**Who it is for**
- Owners of small and middling lawns who want them kept short without doing it themselves.
- We sell through garden dealers, who install and repair the machine. It is built for us under contract.

**Product**
- A robotic lawn mower that mulches, with the charging dock it returns to.
- 40,000 sets a year. A middle-priced product: cost matters, but so do few returns.

**Mowing**
- Cutting width 200 mm.
- Cutting height from 25 mm or lower to 50 mm or higher, in steps of 7 mm at most, set by hand.
- Lawns up to 1,000 m², mown all over twice a week within 12 hours a day.
- Climbs of 40 %.
- 1.3 hours of ordinary mowing on a charge.

**Size and mass**
- Mower within 700 x 500 x 300 mm and 11 kg, carried by one person.
- Dock within 1,100 x 700 mm on the ground.

**Safety**
- To IEC 60335-2-107.
- It notices when it runs into something and when it is lifted.
- A stop control on top. The blade stands still within 2 seconds.
- Nothing runs while the settings are open to the hand.

**Surroundings**
- Outdoors all season in sun, rain and wet clippings. IP44.

**Must fit our range**
- Outdoor power unit: 27 V, 2.2 A, with a 5 mm cord.
- Boundary wire, 2.4 mm across.
- Ground pegs with a 20 mm shank.

**Service**
- The owner changes the blade without tools.
- The dealer changes the battery with a screwdriver.

**Maker**
- A contract maker of garden and household appliances with plastics, metalwork, electronics and assembly lines, and the usual suppliers of castings, sheet metal, turned parts, rubber, springs, motors and batteries.

---

**What the lawn and the slope ask**

I allow 9 kg for the mower and 3 kg for the dock. The mower then weighs 9 x 9.81 = 88 N. On a 40 % climb, 33 N pulls it back, and grass adds about 7 N of rolling drag (0.09 of the load), so the wheels must push with 40 N. For rough handling I let one wheel take three times the mower's weight, 265 N. The stop button must stand a 200 N blow. Two ribs on the cover take it; their strength is still to be tested.

At 0.44 m/s and 200 mm, the mower sweeps 0.44 x 0.2 x 3,600 = 317 m² an hour.

**Two driven wheels and a ballasted nose**

Two rear wheels of 220 mm drive and steer by their difference in speed, and casters carry the nose. One caster in the middle would be cheaper. But it swings 62 mm about its swivel, and at the same distance forward it would reach 15 mm into the blade's guard. I also want the middle of the nose for the charging socket. Two casters, 172 mm apart, clear the guard by 7 mm.

The climb tries to lift the nose. I estimate the centre of gravity 69 mm ahead of the axle and 122 mm high. Rolling drag takes about 10 mm of that lead, so the casters lift at 59/122 = 48 %. Without the 0.4 kg steel block under the nose it would be about 39 %, which misses the brief. The block is sawn flat bar, 50 x 70 x 15 mm.

**Wheel drives**

The climb takes 40 N x 0.11 m = 4.4 N m, or 2.2 N m a wheel. Each bought 18 V gearmotor gives 3 N m rated and 5 N m peak at 38 rpm.

The wheel's load must not reach the gearbox, so a 12 mm stainless shaft runs in two 6001 bearings, 16 mm apart, in a flange of PA6-GF30. The middle of the tyre lies 30 mm outside the outer bearing. At 265 N the shaft bends with 8 N m there, which is 47 MPa, and the outer bearing takes 265 x 46/16 = 760 N. Annealed 303 yields near 200 MPa and a 6001 carries about 2,300 N at rest, so both hold. A sideways blow at the tyre's foot bends the shaft more and must still be worked out.

A 4 mm cross pin drives the polypropylene hub. At 5 N m it presses on the slot with about 7 MPa.

**Only the cutting unit changes height**

Raising the whole chassis would also set the cut. But the charging socket would then move by at least 25 mm against a fixed plug. So motor, blade and guard ride together in a cup that slides 40 mm, for cuts from 20 to 60 mm.

Two ramps on a ring lift the cup by two lugs. Each ramp must fit into less than half a turn, so gears of 45 and 90 teeth turn the ring 157.5° for 315° of the knob. Eight detents give steps of 5.7 mm. The unit comes down by its own weight, so dirt in the guide could hold it high. If it sticks in trials with wet clippings, the ring needs a second track that pulls it down.

The 60 W motor drives the blade directly at 4,450 rpm, which saves a belt and its cover. The blade is 2 mm C45, hardened and ground for both directions. It weighs 0.13 kg. With the rotor, carrier and nut, the inertia is near 0.0005 kg m². Braked at the motor's rated 0.13 N m, they would stop in 0.0005 x 466/0.13 = 1.8 s. But shorted windings do the braking, and their torque fades with speed, so the true time has to be calculated from the motor's winding data.

A guard round the blade ends 3 mm below it at every height. Grass enters through a comb with slots of 8 mm. A hand nut holds the blade, and two sprung pawls lock the nut.

**A hood that feels**

A fixed shell could sense a collision by motor current, but it can't report a lift. So the hood floats on four rubber mounts, each on a sprung plunger that rises 8 mm. Magnets pass over Hall sensors, and no cable crosses to the hood.

At 0.44 m/s the mower carries 0.9 J. Stopping it within the 10 mm of float takes 87 N on average. Rubber buffers take up the second half of that travel.

The red button opens two contacts: one drops the motors' relay, the other brakes them. Opening the flap over the knob and keys presses the same button and holds it down.

**Keeping the rain out**

The electronics sit in a tub and cover of PP-GF30. A foam frame between them is squeezed from 5 to 3.4 mm. The drive flanges have O-rings and lip seals, a rubber bellows closes the gap round the moving cup, and boots cover the posts. The casters turn outside the sealed room.

**Finding the dock**

The mower follows the boundary wire, which runs under the dock's plate on the plug's axis. The wheels stand on the plate, which fixes the socket's height. A funnel gathers 8 mm of error to either side, and sprung contacts follow the plug.

In one piece, the 933 x 620 mm plate would need about 17 MN of clamping at 3 kN/cm². Split across, the larger section needs 10 MN, and the carton is shorter.

**Power and wiring**

The pack is a bought 18.5 V, 4.5 Ah unit, 83 Wh. The dock charges it at 21 V and 2 A, 42 W out of the power unit's 59 W, in about 3 hours, since the current tapers off at the end. The contacts are live only while the dock finds a mower on them.

Looms run in forks along both tub walls. The cover's leads have folds and loops, so they can be plugged in before the cover goes down. The battery's lead has a loop, so that the pack comes out far enough to be unplugged.

**How the pieces are made**

At 40,000 a year, moulds pay for every rigid plastic piece except the flat display window, which is cut from sheet. Walls are mostly 2.5 to 3 mm with draft. Hood, cowl and button are ASA, for the sun. Skirts, plates and drive wheels are PP, which takes knocks. Acetal serves for the gears and the cam. The drive flange's bearing seats are bored after moulding.

Contacts are stamped, small pins headed, and foam seals die-cut. Motors, bearings, shaft seals, mounts, switches, the display and the battery are bought.

**Putting it together, and opening it again**

Casters and wheel drives go into the tub first, then the cutting unit and boards. The cover arrives with its panel, stop switch and hood posts. Battery, ballast, wheels and blade follow, then the hood and flap.

For service, six screws free the battery lid, four the hood and twelve the cover, once the knob is unscrewed.

**Check against the brief**

- Cutting width 200 mm: met.
- Cutting height: met, 20 to 60 mm in steps of 5.7 mm.
- 1,000 m² twice a week: to be tested. On paper, 1,150 m² are swept a day, four times over in half a week.
- 40 % climb: to be tested. Torque suffices and the casters should stay down to 48 %, but the tyres need a grip of about 0.5 on wet grass.
- 1.3 hours: to be tested. It holds up to an average of 64 W. At the motors' full rated 6.8 A the pack lasts 40 minutes.
- Mower size: met, about 605 x 432 x 269 mm. Mass: met on the estimate, 9 kg.
- Dock: met, 933 x 620 mm.
- Bump and lift sensing, the 2 second stop and the rest of the safety standard: to be tested.
- Stop on top: met. Nothing runs with the settings open: to be tested. The flap's cam has the button fully down only from about 22° of opening, and a hand could fit under the flap before that, so the switch must break early in its travel.
- IP44: to be tested. The bellows and the two front post boots, whose wells breathe into the tub, are its weak spots.
- All season outdoors, few returns: not shown. At up to 2.8 charges a day, the pack's life must be settled with its maker.
- Power unit, boundary wire and pegs: met. The peg holes are 21.8 mm.
- Blade without tools, battery with a screwdriver: met.
- 40,000 a year: met by the processes. Price: not costed.

One miss stays open: the blade's circle ends 116 mm inside the hood's side, so a strip along walls is left uncut. I have to ask the buyer whether owners may trim it by hand; if not, the cutter must move outward.

design.py (build123d, millimetres) builds the pieces and their assembly, and ends with product, the parts list, where each made piece names the folder of its shop programs. Its other words: bodies: what moves as one, the first standing still; joins: how the copies of a body hold; joints: a tree, each at 0 in the pose drawn; holds_by: the pair that keeps a setting, or hand, or load; lifts_off: kept on by its weight, or free to be pulled out; stops: copies that meet at the end of a range; couples: gears, screws, belts and cables; followers: pushed along until they touch; springs: their two ends; cables: drawn only; order: each copy with the way it comes from, and how far; show: about six seconds of the product at work; comes_out: pulls right out; flexes: a piece that bends as the hinge; bends: pressed aside as the other moves; yearly: how many are made in a year; spec: the ratings, loads, sizes and flows of such a product; turn: leaves its place by turning; drives: what moves each axis; tools: tool points with their payload; unit: two parts of one bought reducer or screw. Part 1 of 3:

FILE: design.py
"""Robotic mulching mower, 200 mm cut, parked in its charging dock.

Large mouldings are drawn about the mower's origin: x forward from the rear axle, y to the left, z up from the tyres' contact.
"""
import math
from functools import cache

from build123d import *


WALL, THIN, DRAFT, FINE = 3, 2.5, 1, 0.55  # walls; usual draft, and the draft of seats and guides
PILOT = {2.9: 2.3, 3.5: 2.8, 4.2: 3.3}  # core holes for thread-forming screws
CUT = Mode.SUBTRACT
GASKET_T, GASKET_GAP = 2, 1.3  # closed-cell foam, and the room that hard stops leave it

# Hood. Style lines of its left half, one row a station from nose to tail:
# foot, ledge (outer, inner), shoulder or fender edge, foot of the step, edge of the deck, foot and edge of the crown, band, cockpit.
HOOD_LINES = (
    ((399, 0, 80), (397, 0, 114), (391, 0, 119), (387, 0, 150), (374, 0, 178), (352, 0, 197), (278, 0, 213), (266, 0, 219), (143, 0, 253), (92, 0, 249)),
    ((397, 55, 80), (395, 54, 114), (389, 54, 119), (385, 53, 150), (372, 51, 177), (351, 47, 196), (277, 30, 213), (265, 29, 219), (136, 12, 253), (91, 3, 249)),
    ((389, 108, 80), (387, 107, 115), (381, 105, 120), (377, 102, 151), (365, 95, 175), (346, 88, 194), (271, 60, 212), (260, 57, 218), (125, 27, 254), (88, 8, 250)),
    ((370, 148, 80), (368, 146, 117), (363, 142, 122), (359, 138, 153), (351, 123, 175), (337, 114, 195), (262, 84, 211), (252, 79, 217), (113, 42, 256), (83, 14, 251)),
    ((331, 175, 80), (330, 173, 123), (328, 167, 128), (326, 163, 156), (319, 135, 180), (312, 124, 201), (248, 100, 211), (241, 94, 218), (101, 54, 258), (76, 21, 252)),
    ((278, 194, 80), (278, 192, 130), (277, 186, 135), (275, 182, 160), (272, 140, 186), (270, 127, 207), (222, 109, 214), (219, 101, 227), (88, 65, 260), (67, 29, 253)),
    ((222, 207, 80), (222, 205, 137), (222, 199, 142), (221, 195, 164), (219, 144, 189), (218, 133, 212), (188, 118, 218), (186, 108, 238), (73, 76, 262), (56, 37, 253)),
    ((184, 213, 80), (184, 210, 141), (184, 204, 146), (182, 200, 167), (178, 147, 192), (176, 137, 215), (155, 125, 221), (154, 114, 246), (58, 86, 263), (44, 44, 254)),
    ((154, 215, 80), (154, 211, 150), (154, 209, 161), (152, 204, 183), (145, 157, 203), (143, 143, 217), (126, 130, 223), (126, 119, 252), (42, 95, 264), (31, 51, 254)),
    ((112, 216, 80), (112, 209, 178), (112, 207, 194), (110, 203, 212), (106, 179, 219), (104, 156, 224), (98, 134, 227), (96, 125, 257), (25, 103, 265), (17, 57, 255)),
    ((60, 216, 80), (60, 206, 202), (60, 204, 221), (59, 200, 238), (58, 180, 241), (57, 160, 242), (54, 138, 242), (52, 133, 261), (3, 112, 265), (0, 63, 255)),
    ((0, 216, 80), (0, 205, 212), (0, 203, 231), (0, 199, 248), (0, 182, 250), (0, 164, 251), (0, 147, 251), (0, 141, 264), (-26, 121, 264), (-24, 70, 254)),
    ((-60, 215, 80), (-60, 206, 197), (-60, 204, 217), (-59, 200, 234), (-58, 186, 237), (-57, 172, 239), (-56, 157, 240), (-55, 149, 260), (-66, 127, 260), (-58, 77, 251)),
    ((-116, 212, 80), (-116, 206, 163), (-116, 204, 181), (-114, 201, 199), (-112, 192, 202), (-110, 183, 205), (-108, 173, 207), (-107, 155, 252), (-108, 131, 253), (-96, 81, 246)),
    ((-157, 208, 80), (-156, 205, 132), (-156, 204, 143), (-154, 201, 159), (-152, 195, 162), (-149, 188, 165), (-147, 182, 168), (-141, 159, 245), (-132, 131, 249), (-114, 80, 243)),
    ((-183, 193, 80), (-181, 191, 124), (-180, 190, 134), (-178, 188, 147), (-174, 184, 150), (-171, 181, 152), (-167, 177, 154), (-158, 154, 242), (-144, 124, 247), (-122, 73, 241)),
    ((-196, 149, 80), (-194, 148, 122), (-193, 148, 131), (-191, 148, 143), (-187, 147, 146), (-184, 146, 148), (-180, 145, 150), (-169, 128, 239), (-150, 102, 243), (-125, 58, 240)),
    ((-204, 78, 80), (-202, 78, 122), (-201, 78, 130), (-199, 78, 142), (-196, 77, 145), (-193, 77, 147), (-189, 76, 149), (-177, 72, 230), (-152, 58, 236), (-126, 33, 237)),
    ((-207, 0, 80), (-205, 0, 122), (-204, 0, 130), (-202, 0, 142), (-199, 0, 145), (-196, 0, 147), (-192, 0, 149), (-180, 0, 228), (-153, 0, 234), (-126, 0, 236)),
)
HOOD = (HOOD_LINES, (4, 4, 6, 5, 6, 5, 7, 6), 7)  # lines, the blend at each inner line, the crowned panel
BANDS = range(4, 23, 3)  # where its skin is divided into faces, counted along a section
ARCH_X, ARCH_Z, ARCH_R = 3, 103, 128
SEAMS = {1: (132, 119, -6), -1: (-124, 138, 8)}  # front and rear seam: where it leaves the arch (x, z), and its slope
SKIRT_Z, SKIRT_FLANGE = 43, 15
SKIRT_SCREW_RIBS = {1: (4, 12, 19), -1: (43, 51)}
COCKPIT = ((-240, 100), (-165, 102), (-120, 103), (-70, 99), (-11, 86), (45, 60), (84, 29), (100, 11), (105, 0))
COCKPIT_Z, COCKPIT_LEAN, GRIP_Z = 250, 0.27, 172
COCKPIT_LIP = ((130, 241), (55, 241), (20, 236), (-30, 235), (-100, 228), (-153, 219), (-174, 160))
BADGE = (322, 204, 12, 44, 82)  # x, z, slope, length, width
PORT_W, PORT_TOP = 64, 146  # opening for the dock's plug
BUMP_MAGNET = (287, 0, 154)
HOOD_GATE = (11, 109, 264.8)  # a flat for the sprue on the crown's highest point
FLOAT, SWAY, LIFT = 10, 1.25, 8
# Rubber buffers on the tub take up the second half of the float: two behind the nose, one before the tail
BUFFER_D, BUFFER_L, BUFFER_GAP, BUFFER_STEM = 20, 25, 5, (8, 10)
BUFFERS = ((352, 50, 130), (352, -50, 130), (-161, 0, 114))

# Hood posts
POSTS = ((313, 87), (313, -87), (-147, 126), (-147, -126))
POST_FOOT, POST_TOP, POST_SCREW_Y, O_RING_SEAT = 126, 194, 19, 1.15
# A rubber mount on each plunger centres the hood, and carries the mower when it is lifted by its grips
MOUNT_D, MOUNT_L, MOUNT_PLATE, MOUNT_NUT = 15, 30, 2, 7
MOUNT_Z = POST_TOP - MOUNT_L
# Each plunger has a magnet. The sensor board reads the front ones, and a Hall switch under each rear well the others
LIFT_SWITCH, LIFT_SWITCH_HOLES = (-15.5, 3.5, 14.3, 6.4), ((-12, 8), (-12, -8))  # from the post: rear, front, half width, height
LIFT_EAR_HOLE, LIFT_GROMMET = (-126, 120), (-104, 88)
POST_BREATHER = 2  # the front wells breathe into the tub, so that their air doesn't hold the plungers down

# Flap, stop button and panel
FLAP_LINES = (
    ((66, 0, 228), (62, 0, 249), (52, 0, 257), (9, 0, 262)),
    ((63, 27, 228), (60, 24, 249), (50, 19, 257), (9, 14, 262)),
    ((40, 43, 224), (39, 39, 249), (36, 29, 259), (8, 26, 262)),
    ((0, 60, 218), (0, 55, 248), (0, 40, 261), (-2, 29, 261.5)),
    ((-50, 73, 210), (-50, 68, 243), (-50, 52, 258), (-18, 32, 261)),
    ((-110, 81, 202), (-110, 77, 234), (-110, 63, 249), (-27, 33, 260.5)),
    ((-158, 83, 196), (-155, 79, 225), (-146, 70, 241), (-29, 30, 260)),
    ((-173, 76, 196), (-167, 73, 222), (-154, 64, 239), (-29, 21, 260)),
    ((-177, 36, 196), (-170, 35, 223), (-156, 32, 240), (-29, 11, 260)),
    ((-178, 0, 196), (-171, 0, 223), (-157, 0, 240), (-29, 0, 260)),
)
FLAP = (FLAP_LINES, (5, 7), 2)
FLAP_EDGE = ((-210, 200), (-150, 206), (-40, 223), (30, 233), (90, 240))
HINGE_X, HINGE_Z, HINGE_Y, HINGE_BORE, FLAP_OPEN = 32, 249, 22, 4.2, 90
FLAP_MAGNETS = ((-134, 54), (-134, -54))
FLAP_LIP = (-181, 30, 206)  # finger lip at the rear edge: tip, half width, top
# A cam on the flap presses the stop button by its tongue, and holds it down for as long as the flap is open
FLAP_CAM, FLAP_CAM_W = ((7.2, 9), (11.5, 0), (10.8, -3.9)), 2.4  # its arc about the hinge
STOP_TONGUE = (40.5, 3.6, 245)  # tip, width, top
STOP_X, STOP_STROKE, STOP_SPRING = 62, 4, (228, 247)
STOP_Z, KEEPER_X, KEEPER_Z = 228, 113, 231  # the button's rim, and the post that guides and keeps it
PANEL, PANEL_R = (-144, -31, 63), 9  # rear, front, half width
DISPLAY_LENS = (42, 68, 3.8, 1.2)
PANEL_Z, DISPLAY_BOARD_Z, DISPLAY_X = 214, 203.4, -108
KEYS = [(x, y) for x in (-72, -54) for y in (-24, 0, 24)]
PANEL_SCREWS = [(x, y) for x in (-122, -54) for y in (-54, 54)]
DISPLAY_BOARD = (-137, -38, 47)
DISPLAY_SCREWS = [(x, y) for x in (-132, -43) for y in (-42, 42)]
RAIN_PINS, RAIN_BOSS = ((16, 58), (25.5, 58)), 10  # two screws under the gap between flap and hood

# Tub and cover
TUB_PLAN = ((-150, 78), (-100, 125), (335, 125))
TUB_R, FLOOR_Z, NOSE_X, NOSE_Z, RIM_Z = 28, 72, 228, 95, 146
DECK_Z, REAR_STEP_Z, FRONT_STEP_Z = 166, 186, 212
DECK_FRONT = 264  # clear of the boss of the hood's magnet over the whole float
SEAL_EDGES, SEAL_T, SEAL_GROOVE = (5.3, 0.3), 5, 3.4  # closed-cell foam round the rim
COVER_SCREWS = [(x, s * y) for x, y in ((-164, 40), (-62, 139), (62, 139), (170, 139), (275, 139), (349, 66)) for s in (1, -1)]
BAY, BAY_R = (-131, -52, 68, 115), 5  # battery bay: rear, front, half width, ceiling
LID_GASKET, PANEL_GASKET = (6, -0.3), (1, -4)  # outer and inner edge from the bay or panel
BAY_X, LID_RIM = (BAY[0] + BAY[1]) / 2, 7
LID_SCREWS = [(BAY_X + x, y) for x, y in ((-28, -79), (-28, 79), (28, -79), (28, 79), (-50.5, 0), (50.5, 0))]
BATTERY, BATTERY_Y, BATTERY_Z = (70, 108, 40), -9, 74.2
BATTERY_SOCKET = (10, 28)  # on the pack's left end: from its middle, and over its foot
BATTERY_PAD = (96, 34, 4, 6)  # length, width, corner, thickness
MAIN_BOARD, MAIN_BOARD_Z = (-141, -64, 77), 128
MAIN_SCREWS = [(x, y) for x in (-128, -72) for y in (-52, 52)]
MAIN_PLUGS = {"left wheel": (-102, 71), "right wheel": (-102, -71), "battery": (-72, 35), "charge": (-72, 16), "blade": (-72, -5), "blade Hall": (-72, -30),
              "sensors": (-135, -33), "display": (-135, -6), "stop": (-135, 20), "rain": (-135, 36), "left lift": (-122, 72), "right lift": (-122, -72)}
SENSOR_PLUG, DISPLAY_PLUG = (277, 0), (-84, 0)
DOCK_PLUGS = {"supply": (0, 35), "contacts": (0, 92), "loop": (-30, 91), "lamp": (26, 92)}
SENSOR_BOARD, SENSOR_BOARD_Z = (272, 317, 72), 124
SENSOR_SCREWS = [(278, y) for y in (-30, 30)]
PLUG_Z, SOCKET_X, SOCKET_SCREW_Y, SOCKET_CONTACT_Y, GROMMET_Z = 126, 345, 35, 26, 107
SOCKET_L, SOCKET_MOUTH, GROMMET_HOLE_Y = 34, (45, 31), 1.7
GATE_TAB_X = 116
LOOM_FORKS, LOOM_Y = (70, 205), 112
BATTERY_HOLE, RIBBON_HOLE, VENT = (-60.5, 60), (-88, 0), (228, -70)
# A counterweight of flat bar under the nose keeps the casters down on the steepest climb
WEIGHT, WEIGHT_X, WEIGHT_HOLE = (50, 70, 15), 308, 4.8
WEIGHT_PINS, WEIGHT_SCREWS = ((0, 12), (0, -12)), ((0, 26), (0, -26))  # from its middle
WEIGHT_Z = NOSE_Z - WEIGHT[2]

# Wheel drives
WHEEL_R, TREAD_R, RIM_R, CAP_R, CAP_ARM, LUGS = 110, 107, 98.5, 80.5, 15, 20
TYRE = (-9, 29.5)  # inner and outer face, from the hub's seat
FLANGE_Y, HUB_Y, FLANGE_SCREW, REDUCER_PCD = 137, 175, (27, 22), 43
WHEEL_BEARINGS, BEARING_SEAT, SHAFT_SEAT = (-2, 14), 27.96, 12.01  # 6001: places from the flange's face, bored seat, ground seat
HUB, HUB_D, HUB_CLAMP = (-4, 12), 12, 0.3  # the hub's faces from the wheel's ribs, its seat, and how far it stands over the shaft's step
THRUST_WASHER = (13, 37, 3)
REDUCER_L, WHEEL_MOTOR_L, WHEEL_RATIO = 38, 49, 100

# Casters
CASTERS = ((298, 86), (298, -86))
CASTER_R, TRAIL, FORK_Y, SPINDLE_Z, CASTER_BEARINGS = 40, 22, 18.5, 81, (95, 106)

# Cutting unit: heights at the lowest cut. It stands four steps higher
BLADE_X, BLADE_Z, BLADE_D, BLADE_W, BLADE_T, BLADE_PIN_X = 143, 20, 200, 44, 2, 18
BLADE_HOLES = ((12.2, 0), (4.7, -BLADE_PIN_X), (4.7, BLADE_PIN_X))
EDGE_FROM, EDGE_ANGLE, EDGE_LAND = 45, 25, 0.3
STROKE, STEPS = 40, 8
# The guard is a bowl that rises and falls with the blade and ends 3 below it. Grass enters by a comb that a finger can't pass
GUARD_R, GUARD_Z, GUARD_ROOF, COMB_Z, COMB_GAP, COMB_SLOTS, COMB_PITCH = 108, BLADE_Z - 3, 37.5, 30, 8, 11, 9
SLEEVE_R, SLEEVE_Z, RECESS_Z = 56, 63, 84  # the sleeve round the bellows, and the guard's room in the tub's floor
CUP_Z, CUP_TOP, MOTOR_PCD, DOME_Z, GUIDE_SCREW_R = 42, 157, 36, 108, 65
DOME_OPENING = 107
MODULE, KNOB_TEETH, CAM_TEETH, GEAR_Z, GEAR_T, RAMP_Z = 2, 45, 90, 118, 6, 127
KNOB_X = BLADE_X - MODULE * (KNOB_TEETH + CAM_TEETH) / 2
KNOB_TURN = 360 / STEPS * (STEPS - 1)
CAM_TURN = KNOB_TURN * KNOB_TEETH / CAM_TEETH
KNOB_SET = 4 * 360 / STEPS
CAM_SET, RISE = CAM_TURN * KNOB_SET / KNOB_TURN, STROKE * KNOB_SET / KNOB_TURN
KNOB_Z, KNOB_R, KNOB_RIBS, NOTCH, DETENT_FLOOR = 217, 22.5, 16, 2.5, 198.5
KNOB_RIB_R, DETENT_R = KNOB_R - 0.3, KNOB_R - 1.2
BALL_Z = KNOB_Z + NOTCH - 2.5 * math.sqrt(2)

PLATE = (-398, 535, 310)
GROUND, PLATE_Z, JOINT_X = -13, -2, -7
STUD_X, STUD_Y, STUDS_END = 13.8, 13, 305
PEG_HOLES = {-1: (-347, 260), 1: (480, 260)}
TONGUES = (-220, -80, 80, 220)
JOINT_BEVEL, JOINT_LUG_Y, JOINT_LUG_D = 2, 272, 10  # the joint is a V groove, with a round lug near each end
WIRE_WAY = (2.6, 3)  # holds the boundary wire under the plug's axis, where it leads the mower in
COWL_LINES = (
    ((525, 0, 50), (495, 0, 194), (474, 0, 233), (462, 0, 236.5)),
    ((523, 70, 50), (492, 62, 192), (471, 35, 234), (459, 10, 237.5)),
    ((516, 132, 50), (484, 117, 188), (460, 68, 237), (451, 23, 239.5)),
    ((495, 133, 50), (462, 120, 210), (446, 86, 241), (438, 38, 243.5)),
    ((430, 132, 50), (420, 117, 237), (416, 97, 250), (412, 56, 251.5)),
    ((370, 131, 50), (368, 114, 256), (370, 103, 264), (380, 71, 261)),
    ((324, 131, 50), (328, 113, 266), (334, 105, 275), (356, 78, 268)),
    ((316, 122, 50), (321, 103, 267), (328, 97, 277), (351, 72, 269.5)),
    ((307, 60, 50), (313, 55, 268), (322, 52, 278), (348, 40, 270.5)),
    ((304, 0, 50), (310, 0, 268), (320, 0, 279), (347, 0, 271)),
)
COWL = (COWL_LINES, (9, 9), None)
COWL_EDGE = ((290, 241), (325, 235), (392, 216), (423, 183), (445, 60), (545, 56))
LABEL, LAMP_X = (400, 255, 16.7), 34  # x, z and slope of the cowl's top; the lamp's place along it
COWL_SCREW = (468, 126.5, 76)
COWL_RIB = (322, 60)
FLUTE_Y, FLUTE_LEAN = 129.4, 3.9
COLUMN_FACE = ((428, 150), (405, 192), (300, 226))
COLUMN_RIM = ((300, 244), (335, 240), (420, 202), (452, 168), (492, 90), (505, 56))
COLUMN_W, COLUMN_TAPER, COLUMN_BACK = 115, 7, 505
FOOT_RIBS, FOOT_RIB_Y, FOOT_RIB_Z = (456, 478), 127, 55
COLUMN_SCREWS = [(x, y) for x in (470, 492) for y in (-92, 92)]
GLAND_Z = DOCK_PLUGS["supply"][1]
DOCK_BOARD, DOCK_BOARD_X = (28, 98, 55), 444
DOCK_BOARD_SCREWS = [(y, z) for y in (-49, 49) for z in (34, 92)]
# A sealed box shuts the dock's board in
BOX_DEPTH, BOX_GASKET = 26, (7, 2)
BOX_SCREWS = [(y, z) for y in (-68, 68) for z in (38, 88)]
BOX_HOLES = {**DOCK_PLUGS, "loop": (-30, 70)}
PLUG_TIP, PLUG_ROOT, PLUG_W, PLUG_H, DOCK_CONTACT_X = 349, 412, 28, 16, 425
WINDOW = (15.8, 2.4, 9)  # where each contact leaves the column: y, width, height

# Contact strips: centre line, thickness, width, screw hole
SOCKET_STRIP = (((31, -0.25), (18.5, -0.25), (18.5, 7), (14.6, 23), (18.8, 27.6)), 0.5, 8, 5)
SOCKET_FREE = 5  # the leaf is bent so many degrees further in than it sits: it follows the plug by 1.7, against 0.5 of side play
DOCK_STRIP = (((27, 0.3), (15.05, 0.3), (14.35, -72)), 0.6, 8, 5)  # lies on the plug's drafted flank
STRIP_R = 1.5


def pair(points):
    """Points on the left side, and their mirror images on the right."""
    return [(x, s * y) for x, y in points for s in (1, -1)]


def around(points):
    """A closed outline from its left half."""
    return [*points, *[(x, -y) for x, y in points[::-1] if y]]


def outline(points, r=0, grow=0):
    if sum(a[0] * b[1] - a[1] * b[0] for a, b in zip(points, [*points[1:], points[0]])) < 0:
        points = points[::-1]
    with BuildSketch() as sketch:
        Polygon(*points, align=None)
        if grow:
            offset(amount=grow, kind=Kind.INTERSECTION)
        if r:
            fillet(sketch.vertices(), r + grow)
    return sketch.sketch


def rect(x0, x1, y0, y1, r=0, grow=0):
    x0, x1, y0, y1 = x0 - grow, x1 + grow, y0 - grow, y1 + grow
    return outline([(x0, y0), (x1, y0), (x1, y1), (x0, y1)], r and r + grow)


def oblong(length, width, r=0):
    return rect(-length / 2, length / 2, -width / 2, width / 2, r)


def sector(inner, outer, start, end):
    """A part of a ring, between two angles."""
    with BuildSketch() as sketch:
        Circle(outer)
        Circle(inner, mode=CUT)
        add(outline([(0, 0), *[(2 * outer * math.cos(math.radians(a)), 2 * outer * math.sin(math.radians(a))) for a in (start, end)]]), mode=Mode.INTERSECT)
    return sketch.sketch


def hexagon(flats):
    with BuildSketch() as sketch:
        RegularPolygon(flats / 2, 6, major_radius=False)
    return sketch.sketch


def flowing(points, closing, r):
    """An outline whose first points are joined by blends of radius r, closed by sharp corners."""
    with BuildSketch() as sketch:
        with BuildLine():
            FilletPolyline(*points, radius=r)
            Polyline(points[-1], *closing, points[0])
        make_face()
    return sketch.sketch


def pad(sketch, z0, z1, draft=DRAFT, mode=Mode.ADD, on=Plane.XY):
    """Extrudes a sketch from z0 to z1 of a plane, at each active location. It narrows toward z1 by the draft."""
    solid = extrude(sketch, abs(z1 - z0), (0, 0, 1), taper=draft, mode=Mode.PRIVATE)
    add(on * Pos(0, 0, z0) * (solid if z1 > z0 else solid.mirror(Plane.XY)), mode=mode)


def across(sketch, half, mode=Mode.ADD):
    """Extrudes a side view (x, z) to both sides."""
    pad(sketch, -half, half, 0, mode, Plane.XZ)


def spin(points, mode=Mode.ADD, on=Plane.XY):
    """Revolves a section (r, z) about the plane's normal, at each active location."""
    add(on * revolve(Plane.XZ * outline(points), Axis.Z, mode=Mode.PRIVATE), mode=mode)


def lean(z0, z1, draft):
    return abs(z1 - z0) * math.tan(math.radians(draft))


def pin(d, z0, z1, draft=DRAFT, mode=Mode.ADD, on=Plane.XY):
    """A round boss of diameter d at z0."""
    spin([(0, z0), (d / 2, z0), (d / 2 - lean(z0, z1, draft), z1), (0, z1)], mode, on)


def hole(d, z0, z1, draft=0, on=Plane.XY):
    pin(d, z0, z1, draft, CUT, on)


def seat(d, z0, z1, lead=0.5, on=Plane.XY, draft=FINE):
    """A bore from its mouth at z0, with a lead-in. It has its size half way down."""
    k = lean(z0, z1, draft) / 2
    spin([(0, z0), (d / 2 + k + lead, z0), (d / 2 + k, z0 + math.copysign(lead, z1 - z0)), (d / 2 - k, z1), (0, z1)], CUT, on)


def tube(outer, inner, z0, z1, draft=DRAFT, on=Plane.XY):
    """A ring whose wall thins from z0 to z1."""
    k = lean(z0, z1, draft)
    spin([(inner / 2, z0), (outer / 2, z0), (outer / 2 - k, z1), (inner / 2 + k, z1)], on=on)


def wavy(line, half):
    """The section of a bellows' wall along its centre line."""
    return [*[(r + half, z) for r, z in line], *[(r - half, z) for r, z in line[::-1]]]


def slanted(x, z, slope):
    """The plane through x, z that falls forward by slope degrees."""
    c, s = math.cos(math.radians(slope)), math.sin(math.radians(slope))
    return Plane((x, 0, z), x_dir=(c, 0, -s), z_dir=(s, 0, c))


def flipped(points):
    return [Vector(p.X, -p.Y, p.Z) for p in points]


def faired(rows, count=54):
    """Rows of points at close steps on a fair curve along the given ones, square to the centre plane at both ends."""
    rows, out = [flipped(rows[1]), *rows, flipped(rows[-2]), flipped(rows[-3])], []
    steps = count // (len(rows) - 4)
    for i in range(count + 1):
        k, t = i // steps, i % steps / steps
        weights = ((1 - t) ** 3, 3 * t ** 3 - 6 * t * t + 4, -3 * t ** 3 + 3 * t * t + 3 * t + 1, t ** 3)
        out.append([sum((p * (w / 6) for p, w in zip(column, weights)), Vector()) for column in zip(*rows[k:k + 4])])
    return out


@cache
def ribs(form, depth):
    """The sections of a sculpted cover, as control points, so deep under its outer face."""
    lines, blends, crowned = form
    outer, out, blends = [], [], (99, *blends, 99)
    for row in faired([[Vector(p) for p in row] for row in lines]):
        rib = [row[0]]
        for k, (a, b) in enumerate(zip(row, row[1:])):
            share = [((b - a).length ** 2 / r ** 2 + 9) ** -0.5 for r in blends[k:k + 2]]
            crown = [(a + b) / 2 + Vector(0, 0, (b - a).length / 40)] if k == crowned else []
            rib += [a + (b - a) * share[0], *crown, b + (a - b) * share[1], b]
        outer.append(rib)
    for before, rib, after in zip([flipped(outer[1]), *outer], outer, [*outer[1:], flipped(outer[-2])]):
        out.append([])
        for k, p in enumerate(rib):
            m, n = ((after[k] - before[k]).cross(rib[j + 1] - rib[j]).normalized() for j in (max(k - 1, 0), min(k, len(rib) - 2)))
            out[-1].append(p - (m + n) * (depth / (1 + m.dot(n))))
    return out


def section(rib):
    """The curve of one section: an edge for each band of the cover, tangent to the next."""
    last, edges = len(rib) - 2, []
    knot = lambda k: rib[0] if k == 0 else rib[-1] if k == last else (rib[k] + rib[k + 1]) / 2
    cuts = [0, *(BANDS if last > BANDS[-1] else ()), last]
    for a, b in zip(cuts, cuts[1:]):
        edges.append(Edge.make_bspline([knot(a), *rib[a + 1:b + 1], knot(b)], [0, 0, *[k / (b - a) for k in range(b - a + 1)], 1, 1], 2))
    return Wire(edges)


def sheet(form, depth):
    """The left half of that face, lofted through its sections, with its edges at the foot and at the top."""
    sections = ribs(form, depth)
    shell = Shell.make_loft([section(rib) for rib in sections])
    return shell.faces(), *[shell.edges().sort_by_distance(sections[len(sections) // 2][end])[0] for end in (0, -1)]


def closed(faces):
    return Solid(Shell([*faces, *[face.mirror(Plane.XZ) for face in faces]])).fix()


def skin(form, wall):
    """The wall of a sculpted cover, from its foot to the opening in its top."""
    outer, inner = sheet(form, 0), sheet(form, wall)
    return closed([*outer[0], *inner[0], *map(Face.make_surface_from_curves, outer[1:], inner[1:])])


@cache
def room(form, depth):
    """All that lies under that wall, from so deep inside it."""
    faces, foot, top = sheet(form, depth)
    down = Vector(0, 0, -260)
    return closed([*faces, Face.extrude(top, down), Face.make_surface_from_curves(foot, top.translate(down))])


def gear(teeth, turned=0, backlash=0.3):
    """A 20 degree involute spur gear."""
    pitch = MODULE * teeth / 2
    base = pitch * math.cos(math.radians(20))
    roll = lambda r: math.tan(math.acos(base / r)) - math.acos(base / r)
    half = lambda r: (math.pi * MODULE - backlash) / 4 / pitch + roll(pitch) - roll(r)
    flank = [(r * math.cos(half(r)), r * math.sin(half(r))) for r in (pitch - 1.27 * MODULE, pitch, pitch + MODULE)]
    other = [(x, -y) for x, y in flank]
    with BuildSketch() as tooth:
        with BuildLine():
            ThreePointArc(*flank)
            ThreePointArc(*other)
            Line(flank[0], other[0])
            Line(flank[2], other[2])
        make_face()
    with BuildSketch() as wheel:
        Circle(pitch - 1.25 * MODULE)
        with PolarLocations(0, teeth, turned):
            add(tooth.sketch)
    return wheel.sketch


def seam_z(end, x):
    x0, z0, slope = SEAMS[end]
    return z0 + (x - x0) * math.tan(math.radians(slope))


def seam_line(end, inset):
    """The hood's outline at its front (1) or rear (-1) seam, so far inside the outer face: one point for each rib."""
    points = []
    for foot, above, *_ in ribs(HOOD, inset):
        p = foot
        for _ in range(3):
            p = foot + (above - foot) * ((seam_z(end, p.X) - foot.Z) / (above.Z - foot.Z))
        points.append(Vector(p.X, p.Y, seam_z(end, p.X)))
    return points


def skirt_screws(end):
    line = seam_line(end, 6.6)
    return pair([(round(line[k].X, 1), round(line[k].Y, 1)) for k in SKIRT_SCREW_RIBS[end]])


def under_hood(grow=0):
    """Side view of what is open below the hood: under both seams and inside the wheel arch."""
    with BuildSketch() as sketch:
        edge = [(x, seam_z(end, x) + grow) for end, x in ((-1, -300), (-1, -100), (1, 100), (1, 500))]
        Polygon((-300, 0), *edge, (500, 0), align=None)
        with Locations((ARCH_X, ARCH_Z)):
            Circle(ARCH_R + grow)
    return sketch.sketch


def plug_port(grow=0):
    w, top = PORT_W / 2 + grow, PORT_TOP + grow
    return flowing([(-w - 3, 60), (-w, top), (w, top), (w + 3, 60)], [], 8)


def cockpit(grow=0):
    """The funnel that the cockpit opening takes out of the hood."""
    with BuildPart() as funnel:
        for z in (GRIP_Z - grow, 280):
            g = grow + (z - COCKPIT_Z) * COCKPIT_LEAN
            with BuildSketch(Plane.XY.offset(z)):
                with BuildLine():
                    side = Spline(around([(x + g * max(x + 130, 0) / 200, y * (1 + g / 100)) for x, y in COCKPIT]))
                    Line(side @ 0, side @ 1)
                make_face()
        loft(ruled=True)
    return funnel.part


def under_lip(grow=0):
    return outline([*[(x - grow, z + grow) for x, z in COCKPIT_LIP], (COCKPIT_LIP[0][0], COCKPIT_LIP[-1][1])])


def make_hood():
    with BuildPart() as inside:
        add(cockpit(WALL))
        across(under_lip(), 150, CUT)
        with Locations(*POSTS):
            pin(22.5, 262, POST_TOP)
            r = MOUNT_D / 2 + 0.15
            spin([(r, POST_TOP), (10, POST_TOP), (9.9, POST_TOP - 2), (r + 1, POST_TOP - 2), (r + 0.05, POST_TOP - 1)])  # centres the mount
        with Locations(*skirt_screws(1), *skirt_screws(-1)):
            pin(9.8, 175, 85, FINE)
        for end in SEAMS:
            with Locations(*[(x, y, seam_z(end, x)) for x, y in skirt_screws(end)]):
                hole(PILOT[3.5] + 0.1, -2, 27, 0.3)
        with Locations(BUMP_MAGNET[:2]):
            pin(17, 225, BUMP_MAGNET[2], 0.6)
        add(room(HOOD, WALL / 2), mode=Mode.INTERSECT)
    with BuildPart() as hood:
        add(skin(HOOD, WALL))
        add(inside.part)
        pad(oblong(*BADGE[3:], 4), -2.4, 1, 15, on=slanted(*BADGE[:3]))
        with Locations(HOOD_GATE):
            spin([(0, -1.5), (7, -1.5), (2.4, 0), (0, 0)])
        add(cockpit(), mode=CUT)
        across(under_hood(), 260, CUT)
        pad(plug_port(), 360, 420, 0, CUT, Plane.YZ)
        add(hood_holes(), mode=CUT)
    return hood.part


def hood_holes():
    with BuildPart() as holes:
        with Locations(*POSTS):
            spin([(0, POST_TOP - 0.5), (2.25, POST_TOP - 0.5), (2.25, POST_TOP + WALL), (7.3, POST_TOP + WALL), (8.5, 265), (0, 265)])
        with Locations(BUMP_MAGNET):
            spin([(0, -1), (6.06, -1), (6.06, 6), (5.6, 6), (5.1, 51), (0, 51)])
    return holes.part


def skirt_body(end, inset, drop=0, floor=SKIRT_Z):
    """The solid inside the front or rear skirt's outline, from the floor up to the seam."""
    top = [p for p in seam_line(end, inset - 0.5)[::end] if p.X * end > 100]
    rims = []
    for points in ([Vector(p.X, p.Y, p.Z - drop) for p in top],
                   [Vector(q.X, q.Y, floor) for q in seam_line(end, inset - 0.5 - lean(floor, 120, 1))[::end][:len(top)]]):
        side = Edge.make_spline([*flipped(points[:0:-1]), *points], parameters=list(range(2 * len(points) - 1)))
        rims.append(Wire([side, Edge.make_line(side @ 1, side @ 0)]))
    return Solid.make_loft(rims, ruled=True)


def skirt_gap(end, grow=0):
    """Side view of the wheel's room at the end of a skirt."""
    x, z, _ = SEAMS[end]
    x += end * grow - 0.5 - end / 2
    return outline([(x + end, z + 12), (x - 1.3 - 2.7 * end, 20), (0, 20), (0, z + 12)])


def skirt(end):
    seats = [(x, y, seam_z(end, x)) for x, y in skirt_screws(end)]
    with BuildPart() as part:
        add(skirt_body(end, 0))
        add(skirt_body(end, THIN, THIN, SKIRT_Z - 1), mode=CUT)
        add(Pos(0, 0, 1) * skirt_body(end, SKIRT_FLANGE, 0, 70), mode=CUT)
        across(skirt_gap(end), 260, CUT)
        with Locations(*seats):
            pin(9.8, -1.3, -3.5, 2)
            hole(3.9, -4, 2)
    return part.part


def make_front_skirt():
    return skirt(1)


def make_rear_skirt():
    x, _, z = BUFFERS[2]
    face = x - BUFFER_L - BUFFER_GAP
    with BuildPart() as ribs:  # the rear buffer meets them
        with Locations(*pair([(face, 5)])):
            pad(rect(-20, 0, -1.1, 1.1), seam_z(-1, face), z - BUFFER_D / 2, FINE)
        add(skirt_body(-1, THIN / 2, THIN / 2), mode=Mode.INTERSECT)
    with BuildPart() as rear:
        add(skirt(-1))
        add(ribs.part)
    return rear.part


def under_flap(grow=0):
    return flowing([(x, z + grow) for x, z in FLAP_EDGE], [(FLAP_EDGE[-1][0], 150), (FLAP_EDGE[0][0], 150)], 100)


FLAP_PAD = slanted(-10, 261, -3)


def flap_pad(grow=0):
    return outline(around([(-22, 37), (22, 27)]), 5, grow)


def flap_notch():
    """Room for the stop button, and below the hinge for the cover's ears."""
    with BuildPart() as notch:
        pad(rect(HINGE_X + 5, 90, -HINGE_Y - 1, HINGE_Y + 1), 220, 270)
        pad(rect(HINGE_X - 0.5, 90, -HINGE_Y - 5, HINGE_Y + 5), 220, HINGE_Z)
    return notch.part


def make_flap():
    with BuildPart() as inside:
        with Locations(*FLAP_MAGNETS):  # stops on the panel, each with a magnet
            pin(10.2, 255, PANEL_Z, 0.6)
            spin([(0, PANEL_Z), (3.04, PANEL_Z), (3.04, PANEL_Z + 2.2), (2.6, PANEL_Z + 2.2), (2.2, 255), (0, 255)], CUT)
        add(room(FLAP, THIN / 2), mode=Mode.INTERSECT)
    with BuildPart() as ears:
        with BuildSketch() as ear:
            with Locations((HINGE_X, HINGE_Z)):
                Circle(6)
                add(rect(-6, 6, 0, 14))
                add(rect(0, 19, 0, 14))
                add(outline([(0, 0), (0, 14), (-29, 14), (-29, 11), (-6, 0)]))
        with Locations(*pair([(HINGE_X, HINGE_Y + 2.2)])):
            pad(oblong(60, 3.6), 265, 240, FINE)
        pad(ear.sketch, -40, 40, 0, Mode.INTERSECT, Plane.XZ)
        add(room(FLAP, THIN / 2), mode=Mode.INTERSECT)
    with BuildPart() as cam:
        with BuildSketch() as lobe:
            with BuildLine():
                ThreePointArc(*FLAP_CAM)
                Polyline(FLAP_CAM[-1], (-9, 8), (-9, 10.4), (5, 9), FLAP_CAM[0])
            make_face()
        with Locations((HINGE_X, 0, HINGE_Z)):
            pad(oblong(30, FLAP_CAM_W), 11, -5, FINE)
            across(lobe.sketch, FLAP_CAM_W, Mode.INTERSECT)
    with BuildPart() as lip:
        tip, half, top = FLAP_LIP
        pad(rect(tip, tip + 13, -half, half, 5), top - 5, top, 3)
        add(room(FLAP, THIN / 2), mode=CUT)
    with BuildPart() as flap:
        add(skin(FLAP, THIN))
        add(lip.part)
        pad(flap_pad(), -1.7, 0.8, 10, on=FLAP_PAD)
        across(under_flap(), 120, CUT)
        add(flap_notch(), mode=CUT)
        add([inside.part, ears.part, cam.part])
        with Locations((HINGE_X, 0, HINGE_Z)):
            hole(HINGE_BORE, -60, 60, on=Plane.XZ)
    return flap.part


def stop_form(inset):
    """The stop button's head and toe, about its plunger."""
    with BuildPart() as toe:
        pad(outline(around([(-4, 20), (14, 21), (43, 0)]), 5, -inset), STOP_Z - inset, 246, 2)
        split(bisect_by=slanted(10, 239 - inset, 11), keep=Keep.BOTTOM)
    with BuildPart() as head:
        pad(outline(around([(-16, 21.5), (5, 21.5), (27, 0)]), 7, -inset), STOP_Z - inset, 275, 2)
        split(bisect_by=slanted(0, 267 - inset, 7), keep=Keep.BOTTOM)
        fillet(head.faces().sort_by(Axis.Z)[-1].edges(), 4 - inset)
        add(toe.part)
    return head.part


def make_stop_button():
    with BuildPart() as button:
        add(stop_form(0))
        with Locations((KEEPER_X - STOP_X, 0)):
            pad(rect(-21, 8, -7.5, 7.5, 3), STOP_Z, STOP_Z + THIN, 2)
            hole(8.8, STOP_Z, STOP_Z + THIN)
        tip, width, top = STOP_TONGUE
        pad(rect(tip - STOP_X - lean(STOP_Z, top, FINE), -14, -width / 2, width / 2), STOP_Z, top, FINE)
        add(stop_form(2.2), mode=CUT)
        pin(11.5, 266, STOP_SPRING[1])
        pad(oblong(6.2, 6.2), STOP_SPRING[1], 262, FINE, CUT)
        hole(4, 262, 264)
    return button.part


# The boot's bead snaps into a groove in the cap's collar, and its rim is clamped between the plunger's shoulder and the mount's foot
BOOT_FOLDS = [(10, 0), (10, 3.5), (14.2, 6), (8.6, 8.5), (13.8, 11)]
BOOT_L = MOUNT_Z - RIM_Z - 2 * WALL
BOOT_BEAD, BOOT_GROOVE = (8.2, 2), (8.7, 2.2)  # inner radius, height
BOOT_RIM, BOOT_SPIGOT = (4.5, 1.5), (4.4, 1.2)  # radius, height; the spigot is the clamp's hard stop


def make_post_plunger():
    top = MOUNT_Z - POST_FOOT
    spigot, shoulder = BOOT_SPIGOT[0], top - BOOT_SPIGOT[1]
    with BuildPart() as plunger:
        spin([(4.3, 0), (9.5, 0), (9.4, 3), (6.13, 3), (5.8, shoulder), (spigot, shoulder), (spigot, top), (2.15, top), (2.15, top - WALL),
              (3.62, top - WALL), (3.93, 3), (4.05, 3), (4.05, 0.3)])
    return plunger.part


def make_post_cap():
    groove, barb = BOOT_GROOVE[0], WALL + BOOT_GROOVE[1]
    with BuildPart() as cap:
        pad(outline([(-4, -25), (4, -25), (15.5, 0), (4, 25), (-4, 25), (-15.5, 0)], 5), 0, WALL, 2)
        spin([(0, 7), (8.9, 7), (9.5, 6.4), (9.5, barb), (groove, barb), (groove, WALL), (7.8, WALL), (7.8, 0), (7.65, LIFT - 20), (0, LIFT - 20)])
        tube(20.8, 18.6, 0, -1.5, 3)
        seat(12.42, LIFT - 20, 7, 0.4)
        with Locations(*pair([(0, POST_SCREW_Y)])):
            hole(3.9, 0, WALL)
    return cap.part


def make_post_boot():
    (edge, roof), bore, under = BOOT_FOLDS[-1], BOOT_RIM[0], BOOT_L - BOOT_RIM[1]
    with BuildPart() as boot:
        spin(wavy(BOOT_FOLDS, 1))
        tube(2 * BOOT_FOLDS[0][0], 2 * BOOT_BEAD[0], 0, BOOT_BEAD[1], 0)
        spin([(bore, under), (bore + 1.5, under), (bore + 2, roof), (edge + 1, roof), (edge - 1, BOOT_L), (bore, BOOT_L)])
    return boot.part


def coil(outer, wire, length):
    with BuildPart() as spring:
        tube(outer, outer - 2 * wire, 0, length, 0)
    return spring.part


# Coil springs: outside diameter, wire, fitted length
LIFT_SPRING = (18, 0.9, RIM_Z + WALL - POST_FOOT - 3)
STOP_RETURN = (11, 0.9, STOP_SPRING[1] - STOP_SPRING[0])
DETENT_SPRING = (4.8, 0.8, round(BALL_Z - 1.75 - DETENT_FLOOR, 1))


def make_lift_spring():
    return coil(*LIFT_SPRING)


def make_stop_spring():
    return coil(*STOP_RETURN)


def make_detent_spring():
    return coil(*DETENT_SPRING)


def plate_form(drop=0):
    """The dock plate's bevelled outside, or the same faces so much lower."""
    rear, front, half = PLATE
    with BuildPart() as form:
        pad(rect(rear, front, -half, half, 6), GROUND - drop, PLATE_Z - drop, 2)
        for x, y, normal in ((rear + 12, 0, (-9, 0, 12)), (front - 12, 0, (9, 0, 12)), (0, half - 17, (0, 9, 17)), (0, 17 - half, (0, -9, 17)),
                             (461, 253, (9.3, 3.8, 110)), (461, -253, (9.3, -3.8, 110))):
            split(bisect_by=Plane((x, y, PLATE_Z - drop), z_dir=normal), keep=Keep.BOTTOM)
    return form.part


def studs(end):
    """Staggered rows of grip studs on the top and on both side bevels."""
    rear, _, half = PLATE
    places, (hole_x, hole_y) = [], PEG_HOLES[end]
    for i in range(math.ceil((rear + 15) / STUD_X), int(STUDS_END / STUD_X) + 1):
        x = i * STUD_X
        if (x - JOINT_X) * end > 0:
            row = [(j + i % 2 / 2) * STUD_Y for j in range(-23, 24)]
            places += [(x, y, PLATE_Z) for y in row if abs(y) < half - 20 and math.hypot(x - hole_x, abs(y) - hole_y) > 27
                       and math.hypot(x - JOINT_X, abs(y) - JOINT_LUG_Y) > JOINT_LUG_D]
            down = 4 + i % 2 * 7
            places += [(x, s * (half - 17 + down), PLATE_Z - down * 9 / 17) for s in (1, -1)]
    return places


def plate_section(end):
    """The front (1) or rear (-1) section of the plate, without its studs."""
    rear, front, half = PLATE
    far, joint = (front if end > 0 else rear), JOINT_X + end * 0.75
    with BuildPart() as hollow:
        add(plate_form(3.3))
        split(bisect_by=Plane((joint + end * WALL, 0, GROUND), z_dir=(end, 0, -0.02)), keep=Keep.TOP)
        with Locations(*[(JOINT_X + end * x, 0) for x in range(75, int(abs(far)) - 30, 75)]):
            pad(oblong(2.1, 2 * half + 9), PLATE_Z, GROUND - 4, DRAFT, CUT)
        with Locations(*[(0, y) for y in (-186, -120, -40, 40, 120, 186)]):
            pad(oblong(1200, 2.1), PLATE_Z, GROUND - 4, DRAFT, CUT)
        with Locations(*pair([PEG_HOLES[end]])):
            spin([(0, PLATE_Z), (26, PLATE_Z), (23, -10.5), (14, -10.5), (13.8, GROUND - 4), (0, GROUND - 4)], CUT)
        if end > 0:
            with Locations(*pair([(JOINT_X, JOINT_LUG_Y)])):
                hole(JOINT_LUG_D + 9, PLATE_Z, GROUND - 4, DRAFT)
    with BuildPart() as plate:
        add(plate_form())
        split(bisect_by=Plane((joint, 0, GROUND), z_dir=(end, 0, -0.02)), keep=Keep.TOP)
        split(bisect_by=Plane((joint + end * JOINT_BEVEL, 0, PLATE_Z), z_dir=(end, 0, -1)), keep=Keep.TOP)
        add(hollow.part, mode=CUT)
        pad(oblong(1200, WIRE_WAY[0]), GROUND, GROUND + WIRE_WAY[1], 0, CUT)
        with Locations(*pair([PEG_HOLES[end]])):
            spin([(0, 0), (24, 0), (20.5, -7.5), (12.5, -7.5), (11, -9), (10.9, GROUND - 1), (0, GROUND - 1)], CUT)
    return plate.part


def with_studs(plate, end):
    with BuildPart() as stud:
        with BuildSketch(Plane.XY.offset(-1.6)):
            RegularPolygon(3.1, 6)
        extrude(amount=1.6 - PLATE_Z, taper=23)
    with BuildPart() as part:
        add(plate, clean=False)
        with Locations(*studs(end)):
            add(stud.part, clean=False)
    return part.part


def make_rear_plate():
    with BuildPart() as plate:
        add(plate_section(-1))
        with Locations(*[(JOINT_X + 17, y, GROUND) for y in TONGUES]):
            pad(rect(-19, 12, -13, 13, 1), 0, THIN, 2)
            spin([(0, THIN), (5.85, THIN), (5.8, 7), (5.3, 7.5), (0, 7.5)])
            hole(7.5, 0, 5, 2)
        with Locations(*pair([(JOINT_X, JOINT_LUG_Y)])):
            pin(JOINT_LUG_D, GROUND, PLATE_Z, 2)
            hole(JOINT_LUG_D - 5.5, GROUND, PLATE_Z - WALL, 2)
    return with_studs(plate.part, -1)


def make_front_plate():
    with BuildPart() as plate:
        add(plate_section(1))
        with Locations(*[(JOINT_X + 17, y, GROUND) for y in TONGUES]):
            pad(rect(-19, 13, -13.5, 13.5), 0, THIN, 0, CUT)
            pin(17, 8.5, THIN, 2)
            seat(12, THIN, 7.7, draft=0)
        with Locations(*pair([(JOINT_X, JOINT_LUG_Y)])):
            hole(JOINT_LUG_D + 3, PLATE_Z, GROUND, 2)
        with Locations(*COLUMN_SCREWS):
            pin(9, PLATE_Z - 1, GROUND)
            seat(PILOT[4.2], PLATE_Z, GROUND)
        pad(rect(COLUMN_BACK + 0.3, COLUMN_BACK + 3.6, -124, 124), PLATE_Z - 1, 56, 0.6)  # back wall of the column's foot
        lead_notch = flowing([(-7, 57), (-6.1, GLAND_Z - 6.1), (6.1, GLAND_Z - 6.1), (7, 57)], [], 6)
        pad(lead_notch, COLUMN_BACK, COLUMN_BACK + 5, 0, CUT, Plane.YZ)
    return with_studs(plate.part, 1)


def under_cowl(grow=0):
    return flowing([(x + grow, z + grow) for x, z in COWL_EDGE[:5]], [(COWL_EDGE[5][0], COWL_EDGE[5][1] + grow), (545, 0), (290 + grow, 0)], 45)


def label_plate(grow=0):
    return outline(around([(-58, 83), (-20, 76), (14, 61), (44, 41), (70, 9)]), 0, grow)


def make_dock_cowl():
    x, y, z = COWL_SCREW
    with BuildPart() as seats:
        with Locations(*pair([COWL_RIB])):  # ribs that rest on the column's front lip
            pad(oblong(24, 2.2), 280, 236, FINE)
        across(behind_column(), 160, Mode.INTERSECT)
        with Locations(*pair([(x, y + 8)])):
            pad(oblong(14, 16), 120, 40, 0)
        add(room(COWL, WALL / 2), mode=Mode.INTERSECT)
    with BuildPart() as cowl:
        add(skin(COWL, WALL))
        pad(label_plate(), -3.6, -0.9, 0, on=slanted(*LABEL))
        add(seats.part)
        across(under_cowl(), 160, CUT)
        for side in (1, -1):  # the flute that runs up from each screw
            flute = Plane((x, side * FLUTE_Y, z), x_dir=(side, 0, 0), z_dir=(0, -math.sin(math.radians(FLUTE_LEAN)) * side, math.cos(math.radians(FLUTE_LEAN))))
            pad(outline([(-11, 0), (11, 0), (17, 4), (-17, 4)]), -25, 100, 0, CUT, flute)
        with Locations((x, 0, z)):
            for side in (1, -1):
                hole(4.5, side * (y - 1), side * (y + 10), on=Plane.XZ)
                hole(17.6, side * (y + 10), side * (y + 2), 8, on=Plane.XZ)
        pad(lamp_window(-3), -5, 0, 0, CUT, slanted(*LABEL))
    return cowl.part


def lamp_window(grow=0):
    return outline(around([(20, 33), (46, 19), (57, 0)]), 5, grow)


def make_dock_lens():
    with BuildPart() as lens:
        pad(lamp_window(), 0, 1.2, 5)
        pad(lamp_window(-3.2), 0, -1.2, 5)
        with Locations((LAMP_X, 0)):  # socket for the lamp
            pin(8, -1, -9)
            seat(5.15, -9, -0.3, 0.3)
    return lens.part


def behind_column(grow=0):
    """Side view of what lies beyond the column's open back."""
    return outline([*[(x - grow, z - grow) for x, z in COLUMN_RIM], (COLUMN_BACK - grow, -90), (600, -90), (600, 330), (COLUMN_RIM[0][0] - grow, 330)])


def column_floor(x, inset=WALL):
    """The height of the column's floor, which thins toward the back."""
    return PLATE_Z + inset * (1 - (x - COLUMN_FACE[0][0] - inset) / 220)


def column_form(inset):
    """The column with its head and plug, solid, so far inside its outer faces."""
    (x, z), *head = COLUMN_FACE
    spread = math.tan(math.radians(COLUMN_TAPER))
    with BuildPart() as form:
        face = [(x + inset, PLATE_Z + inset), (x + inset, z + inset / 4), *[(a + inset / 2, b + inset * 0.9) for a, b in head]]
        across(flowing(face, [(head[-1][0] + inset / 2, 270), (520, 270), (520, column_floor(520, inset))], 50 + inset), 140)
        with BuildSketch() as plan:
            with BuildLine():
                corner, back = COLUMN_W - inset - 100 * spread, COLUMN_W - inset + 100 * spread
                ThreePointArc((x - 100 + inset, corner), (314 + inset, 0), (x - 100 + inset, -corner))
                Polyline((x - 100 + inset, corner), (x + 100, back), (x + 100, -back), (x - 100 + inset, -corner))
            make_face()
        pad(plan.sketch, -20, 280, 0, Mode.INTERSECT)
        with Locations((0, 0, PLUG_Z)):
            pad(oblong(68 - 2 * inset, 38 - 2 * inset, 15 - inset), x + 4, PLUG_ROOT + inset, 3, on=Plane.YZ)
            pad(oblong(PLUG_W + 1.2 - 2 * inset, PLUG_H + 1.2 - 2 * inset, 3.5 - inset), PLUG_ROOT + 4, PLUG_TIP + inset, 0.52, on=Plane.YZ)
    return form.part


def column_side(x, inset=0):
    """How far the column's side wall stands from its middle."""
    return COLUMN_W - inset + (x - COLUMN_FACE[0][0]) * math.tan(math.radians(COLUMN_TAPER))


def box_plan(grow=0):
    return rect(-DOCK_BOARD[2], DOCK_BOARD[2], *DOCK_BOARD[:2], 2, grow)

def make_dock_box():
    with BuildPart() as box:
        pad(rect(-74, 74, DOCK_BOARD[0] - 8, DOCK_BOARD[1] + 8, 6), 0, WALL, 2)
        pad(box_plan(5.5), 0, BOX_DEPTH, 2)
        fillet(box.faces().sort_by(Axis.Z)[-1].edges(), 1.5)
        pad(box_plan(3), 0, BOX_DEPTH - WALL, 2, CUT)
        with Locations(*BOX_HOLES.values()):
            hole(10, BOX_DEPTH, BOX_DEPTH - WALL)
        with Locations(*BOX_SCREWS):
            hole(3.9, 0, WALL)
    return box.part


def make_box_gasket():
    return flat_ring(box_plan, *BOX_GASKET, GASKET_T)


def make_dock_column():
    x, y, z = COWL_SCREW
    inner = COLUMN_FACE[0][0] + WALL
    with BuildPart() as column:
        add(column_form(0))
        chamfer(column.faces().filter_by(Plane.YZ).filter_by_position(Axis.X, PLUG_TIP - 0.1, PLUG_TIP + 0.1)[0].edges(), 1.5)
        for rib in FOOT_RIBS:
            for side in (1, -1):
                root, tip = side * column_side(rib, WALL / 2), side * FOOT_RIB_Y
                pad(outline([(rib - 1.2, root), (rib + 1.2, root), (rib + 1, tip), (rib - 1, tip)]), PLATE_Z, FOOT_RIB_Z, 0)
        add(column_form(WALL), mode=CUT)
        pad(box_plan(5.3), inner - 1, DOCK_BOARD_X - GASKET_GAP, FINE, on=Plane.YZ)
        pad(box_plan(3.2), DOCK_BOARD_X - GASKET_GAP, inner, FINE, CUT, Plane.YZ)
        with Locations(*[(0, b, c) for b, c in BOX_SCREWS]):
            pin(7.6, inner - 1, DOCK_BOARD_X, on=Plane.YZ)
            seat(PILOT[3.5], DOCK_BOARD_X, DOCK_BOARD_X - 12, on=Plane.YZ)
        with Locations(*[(0, b, c) for b, c in DOCK_BOARD_SCREWS]):
            pin(6.8, COLUMN_FACE[0][0] + 2, DOCK_BOARD_X, on=Plane.YZ)
            seat(PILOT[2.9], DOCK_BOARD_X, DOCK_BOARD_X - 12, 0.3, on=Plane.YZ)
        for side in (1, -1):
            with Locations((0, side * 22, PLUG_Z)):
                pin(6.6, PLUG_ROOT + 2, DOCK_CONTACT_X, on=Plane.YZ)
                seat(PILOT[2.9], DOCK_CONTACT_X, PLUG_ROOT + 2.5, 0.3, on=Plane.YZ)
            with Locations((0, side * WINDOW[0], PLUG_Z)):
                pad(oblong(*WINDOW[1:]), PLUG_ROOT - 1, PLUG_ROOT + 5, 0, CUT, Plane.YZ)
            with Locations((x, 0, z)):
                pin(10, side * (y - 8), side * y, 2, on=Plane.XZ)
                seat(PILOT[4.2], side * y, side * (y - 14), on=Plane.XZ)
        with Locations(*COLUMN_SCREWS):
            hole(4.6, PLATE_Z, PLATE_Z + 4)
        across(behind_column(), 160, CUT)
    return column.part


def tub_plan(grow=0, front=TUB_PLAN[-1][0]):
    return outline(around([*TUB_PLAN[:-1], (front, TUB_PLAN[-1][1])]), TUB_R, grow)


def tub_form(inset):
    """The tub, solid, with its raised nose, the guard's recess, cutter dome and battery bay, so far inside its outer faces."""
    with BuildPart() as form:
        pad(tub_plan(-inset), RIM_Z, FLOOR_Z + inset, 1.5)
        pad(rect(NOSE_X - inset, 400, -160, 160), FLOOR_Z - 1, NOSE_Z + inset, 1.5, CUT)
        pad(rect(*BAY[:2], -BAY[2], BAY[2], BAY_R, inset), FLOOR_Z, BAY[3] + inset, DRAFT, CUT)
        with Locations((BLADE_X, 0)):
            hole(2 * (GUARD_R + 4 + inset), FLOOR_Z, RECESS_Z + inset, 2)
            hole(138 + 2 * inset, FLOOR_Z, DOME_Z - WALL + inset, 2)
        with Locations((KNOB_X, 0)):
            hole(19 + 2 * inset, FLOOR_Z, GEAR_Z - WALL + inset, 1.5)
        with Locations(*SENSOR_SCREWS):
            hole(7 + 1.6 * inset, NOSE_Z, SENSOR_BOARD_Z - 13 + inset, 2)
    return form.part


def circle_of(r, count, start=0, x=0):
    return [(x + r * math.cos(math.radians(a)), r * math.sin(math.radians(a))) for a in (start + 360 * k / count for k in range(count))]


GUIDE_SCREWS = circle_of(GUIDE_SCREW_R, 4, 45, BLADE_X)
FLANGE_SCREWS = pair([(s * FLANGE_SCREW[0], FLANGE_SCREW[1]) for s in (-1, 1)])


def drive_plane(side, y=FLANGE_Y):
    """The plane square to the rear axle on the left (1) or right (-1), facing outward."""
    return Plane((0, side * y, WHEEL_R), x_dir=(1, 0, 0), z_dir=(0, side, 0))


def make_tub():
    wall_y = TUB_PLAN[-1][1] - FLANGE_Y - 2.5
    with BuildPart() as tub:
        add(tub_form(0))
        pad(tub_plan(8.6), RIM_Z, RIM_Z - 6, 2)
        for side in (1, -1):
            on = drive_plane(side)
            pin(57.6, wall_y, 0, on=on)
            with Locations(*[(x, 0, z) for x, z in FLANGE_SCREWS]):
                pin(8.9, wall_y, 0, on=on)
        with Locations(*[(0, y, PLUG_Z) for y in (-SOCKET_SCREW_Y, SOCKET_SCREW_Y)]):
            pin(8, TUB_PLAN[-1][0] - 2, SOCKET_X, on=Plane.YZ)
        for x, y, z in BUFFERS:  # sockets for their stems, from the middle of the wall
            root = TUB_PLAN[-1][0] - 2 if x > 0 else TUB_PLAN[0][0] + 2
            with Locations((0, y, z)):
                pin(14.6, root, x, on=Plane.YZ)
                seat(BUFFER_STEM[0], x, root + math.copysign(1.5, x), on=Plane.YZ)
        add(tub_form(WALL), mode=CUT)
        # Rim: groove for the seal, ears for the cover's screws
        with BuildSketch() as groove:
            add(tub_plan(5.6))
            add(tub_plan(0), mode=CUT)
        pad(groove.sketch, RIM_Z - SEAL_GROOVE, RIM_Z, 0, CUT)
        with Locations(*COVER_SCREWS):
            spin([(0, RIM_Z), (7.5, RIM_Z), (7.4, RIM_Z - WALL), (4.5, RIM_Z - WALL), (4.3, RIM_Z - 15), (0, RIM_Z - 15)])
            seat(PILOT[4.2], RIM_Z, RIM_Z - 15)
        # Cutter: opening and the guide's bosses
        with Locations((BLADE_X, 0)):
            hole(DOME_OPENING, DOME_Z - WALL, DOME_Z)
        with Locations(*GUIDE_SCREWS):
            pin(8.6, DOME_Z - 1, DOME_Z - 15)
            seat(PILOT[4.2], DOME_Z, DOME_Z - 13)
        with Locations((KNOB_X, 0)):
            spin([(0, GEAR_Z), (6.85, GEAR_Z), (6.85, GEAR_Z + 5.5), (6.3, GEAR_Z + 6), (0, GEAR_Z + 6)])
            hole(8.4, GEAR_Z - WALL, GEAR_Z + 3.5, 2)
        # Caster sockets, each with a shoulder that its two bearings are clipped against
        low, high = CASTER_BEARINGS
        with Locations(*CASTERS):
            pin(28.6, NOSE_Z + 1, high + 7)
            spin([(0, low), (11.5, low), (10.96, low + 0.5), (10.96, low + 7), (9.5, low + 7), (9.6, high), (10.96, high), (10.96, high + 6.5), (11.5, high + 7), (0, high + 7)], CUT)
        # Bosses for boards and battery lid
        with Locations(*MAIN_SCREWS):
            pin(6.6, BAY[3] + 2, MAIN_BOARD_Z)
            seat(PILOT[2.9], MAIN_BOARD_Z, MAIN_BOARD_Z - 10, 0.3)
        with Locations(*SENSOR_SCREWS):
            pin(6.6, SENSOR_BOARD_Z - 11, SENSOR_BOARD_Z)
            seat(PILOT[2.9], SENSOR_BOARD_Z, SENSOR_BOARD_Z - 10, 0.3)
        with Locations(*LID_SCREWS):
            pin(9, FLOOR_Z + 1, FLOOR_Z + 16)
            seat(PILOT[4.2], FLOOR_Z, FLOOR_Z + 13.5)
        with Locations(BATTERY_HOLE):
            hole(10, BAY[3], BAY[3] + WALL)
        # Pins and blind bosses for the counterweight
        with Locations((WEIGHT_X, 0)):
            with Locations(*WEIGHT_PINS):
                spin([(0, NOSE_Z), (2.2, NOSE_Z), (2.15, NOSE_Z - 3.2), (1.4, NOSE_Z - 4), (0, NOSE_Z - 4)])
            with Locations(*WEIGHT_SCREWS):
                pin(9, NOSE_Z + 1, NOSE_Z + 14)
                seat(PILOT[4.2], NOSE_Z, NOSE_Z + 11.5)
        # Floor ribs, motor saddles and forks that hold the looms along both walls
        with Locations(*pair([(BLADE_X + x, 86) for x in (-31, 31)])):
            pad(oblong(2.2, 44), RECESS_Z + 1, RECESS_Z + 13)
        with Locations(*pair([(0, 62)])):
            pad(oblong(44, 2.6), FLOOR_Z + 1, WHEEL_R - 13)
        with Locations(*pair([(x, LOOM_Y + y) for x in LOOM_FORKS for y in (-4, 4)])):
            pad(oblong(7, 2.8), FLOOR_Z + 1, 112, 0.6)
        # Drive ports and the socket's screws
        for side in (1, -1):
            on = drive_plane(side)
            spin([(0, 0), (25, 0), (24.5, -0.6), (24.3, wall_y - 4), (0, wall_y - 4)], CUT, on)
            hole(42.6, -72, -78, on=on)
            with Locations(*[(x, 0, z) for x, z in FLANGE_SCREWS]):
                seat(PILOT[4.2], 0, -13, on=on)
        with Locations(*[(0, y, PLUG_Z) for y in (-SOCKET_SCREW_Y, SOCKET_SCREW_Y)]):
            seat(PILOT[3.5], SOCKET_X, SOCKET_X - 11.5, on=Plane.YZ)
        with Locations((0, 0, GROMMET_Z)):
            hole(10, TUB_PLAN[-1][0] - 6, TUB_PLAN[-1][0] + 1, on=Plane.YZ)
    return tub.part


def make_counterweight():
    with BuildPart() as weight:
        pad(oblong(*WEIGHT[:2]), 0, WEIGHT[2], 0)
        with Locations(*WEIGHT_PINS, *WEIGHT_SCREWS):
            hole(WEIGHT_HOLE, 0, WEIGHT[2])
    return weight.part


def make_seal():
    return flat_ring(tub_plan, *SEAL_EDGES, SEAL_T)


def cover_form(inset):
    """The cover's raised part, solid: a low deck, the step under the panel and the step over the cutter."""
    with BuildPart() as form:
        pad(tub_plan(-inset, DECK_FRONT), RIM_Z, DECK_Z - inset, 2)
        pad(rect(-146, 0, -67, 67, 12, -inset), DECK_Z - 5, REAR_STEP_Z - inset, 2)
        pad(outline(around([(-29, 68), (120, 68), (198, 48)]), 12, -inset), DECK_Z - 5, FRONT_STEP_Z - inset, 2)
    return form.part


LIFT_SWITCH_SCREWS = [(x + a, y + b) for x, y in POSTS[2:] for a, b in LIFT_SWITCH_HOLES]
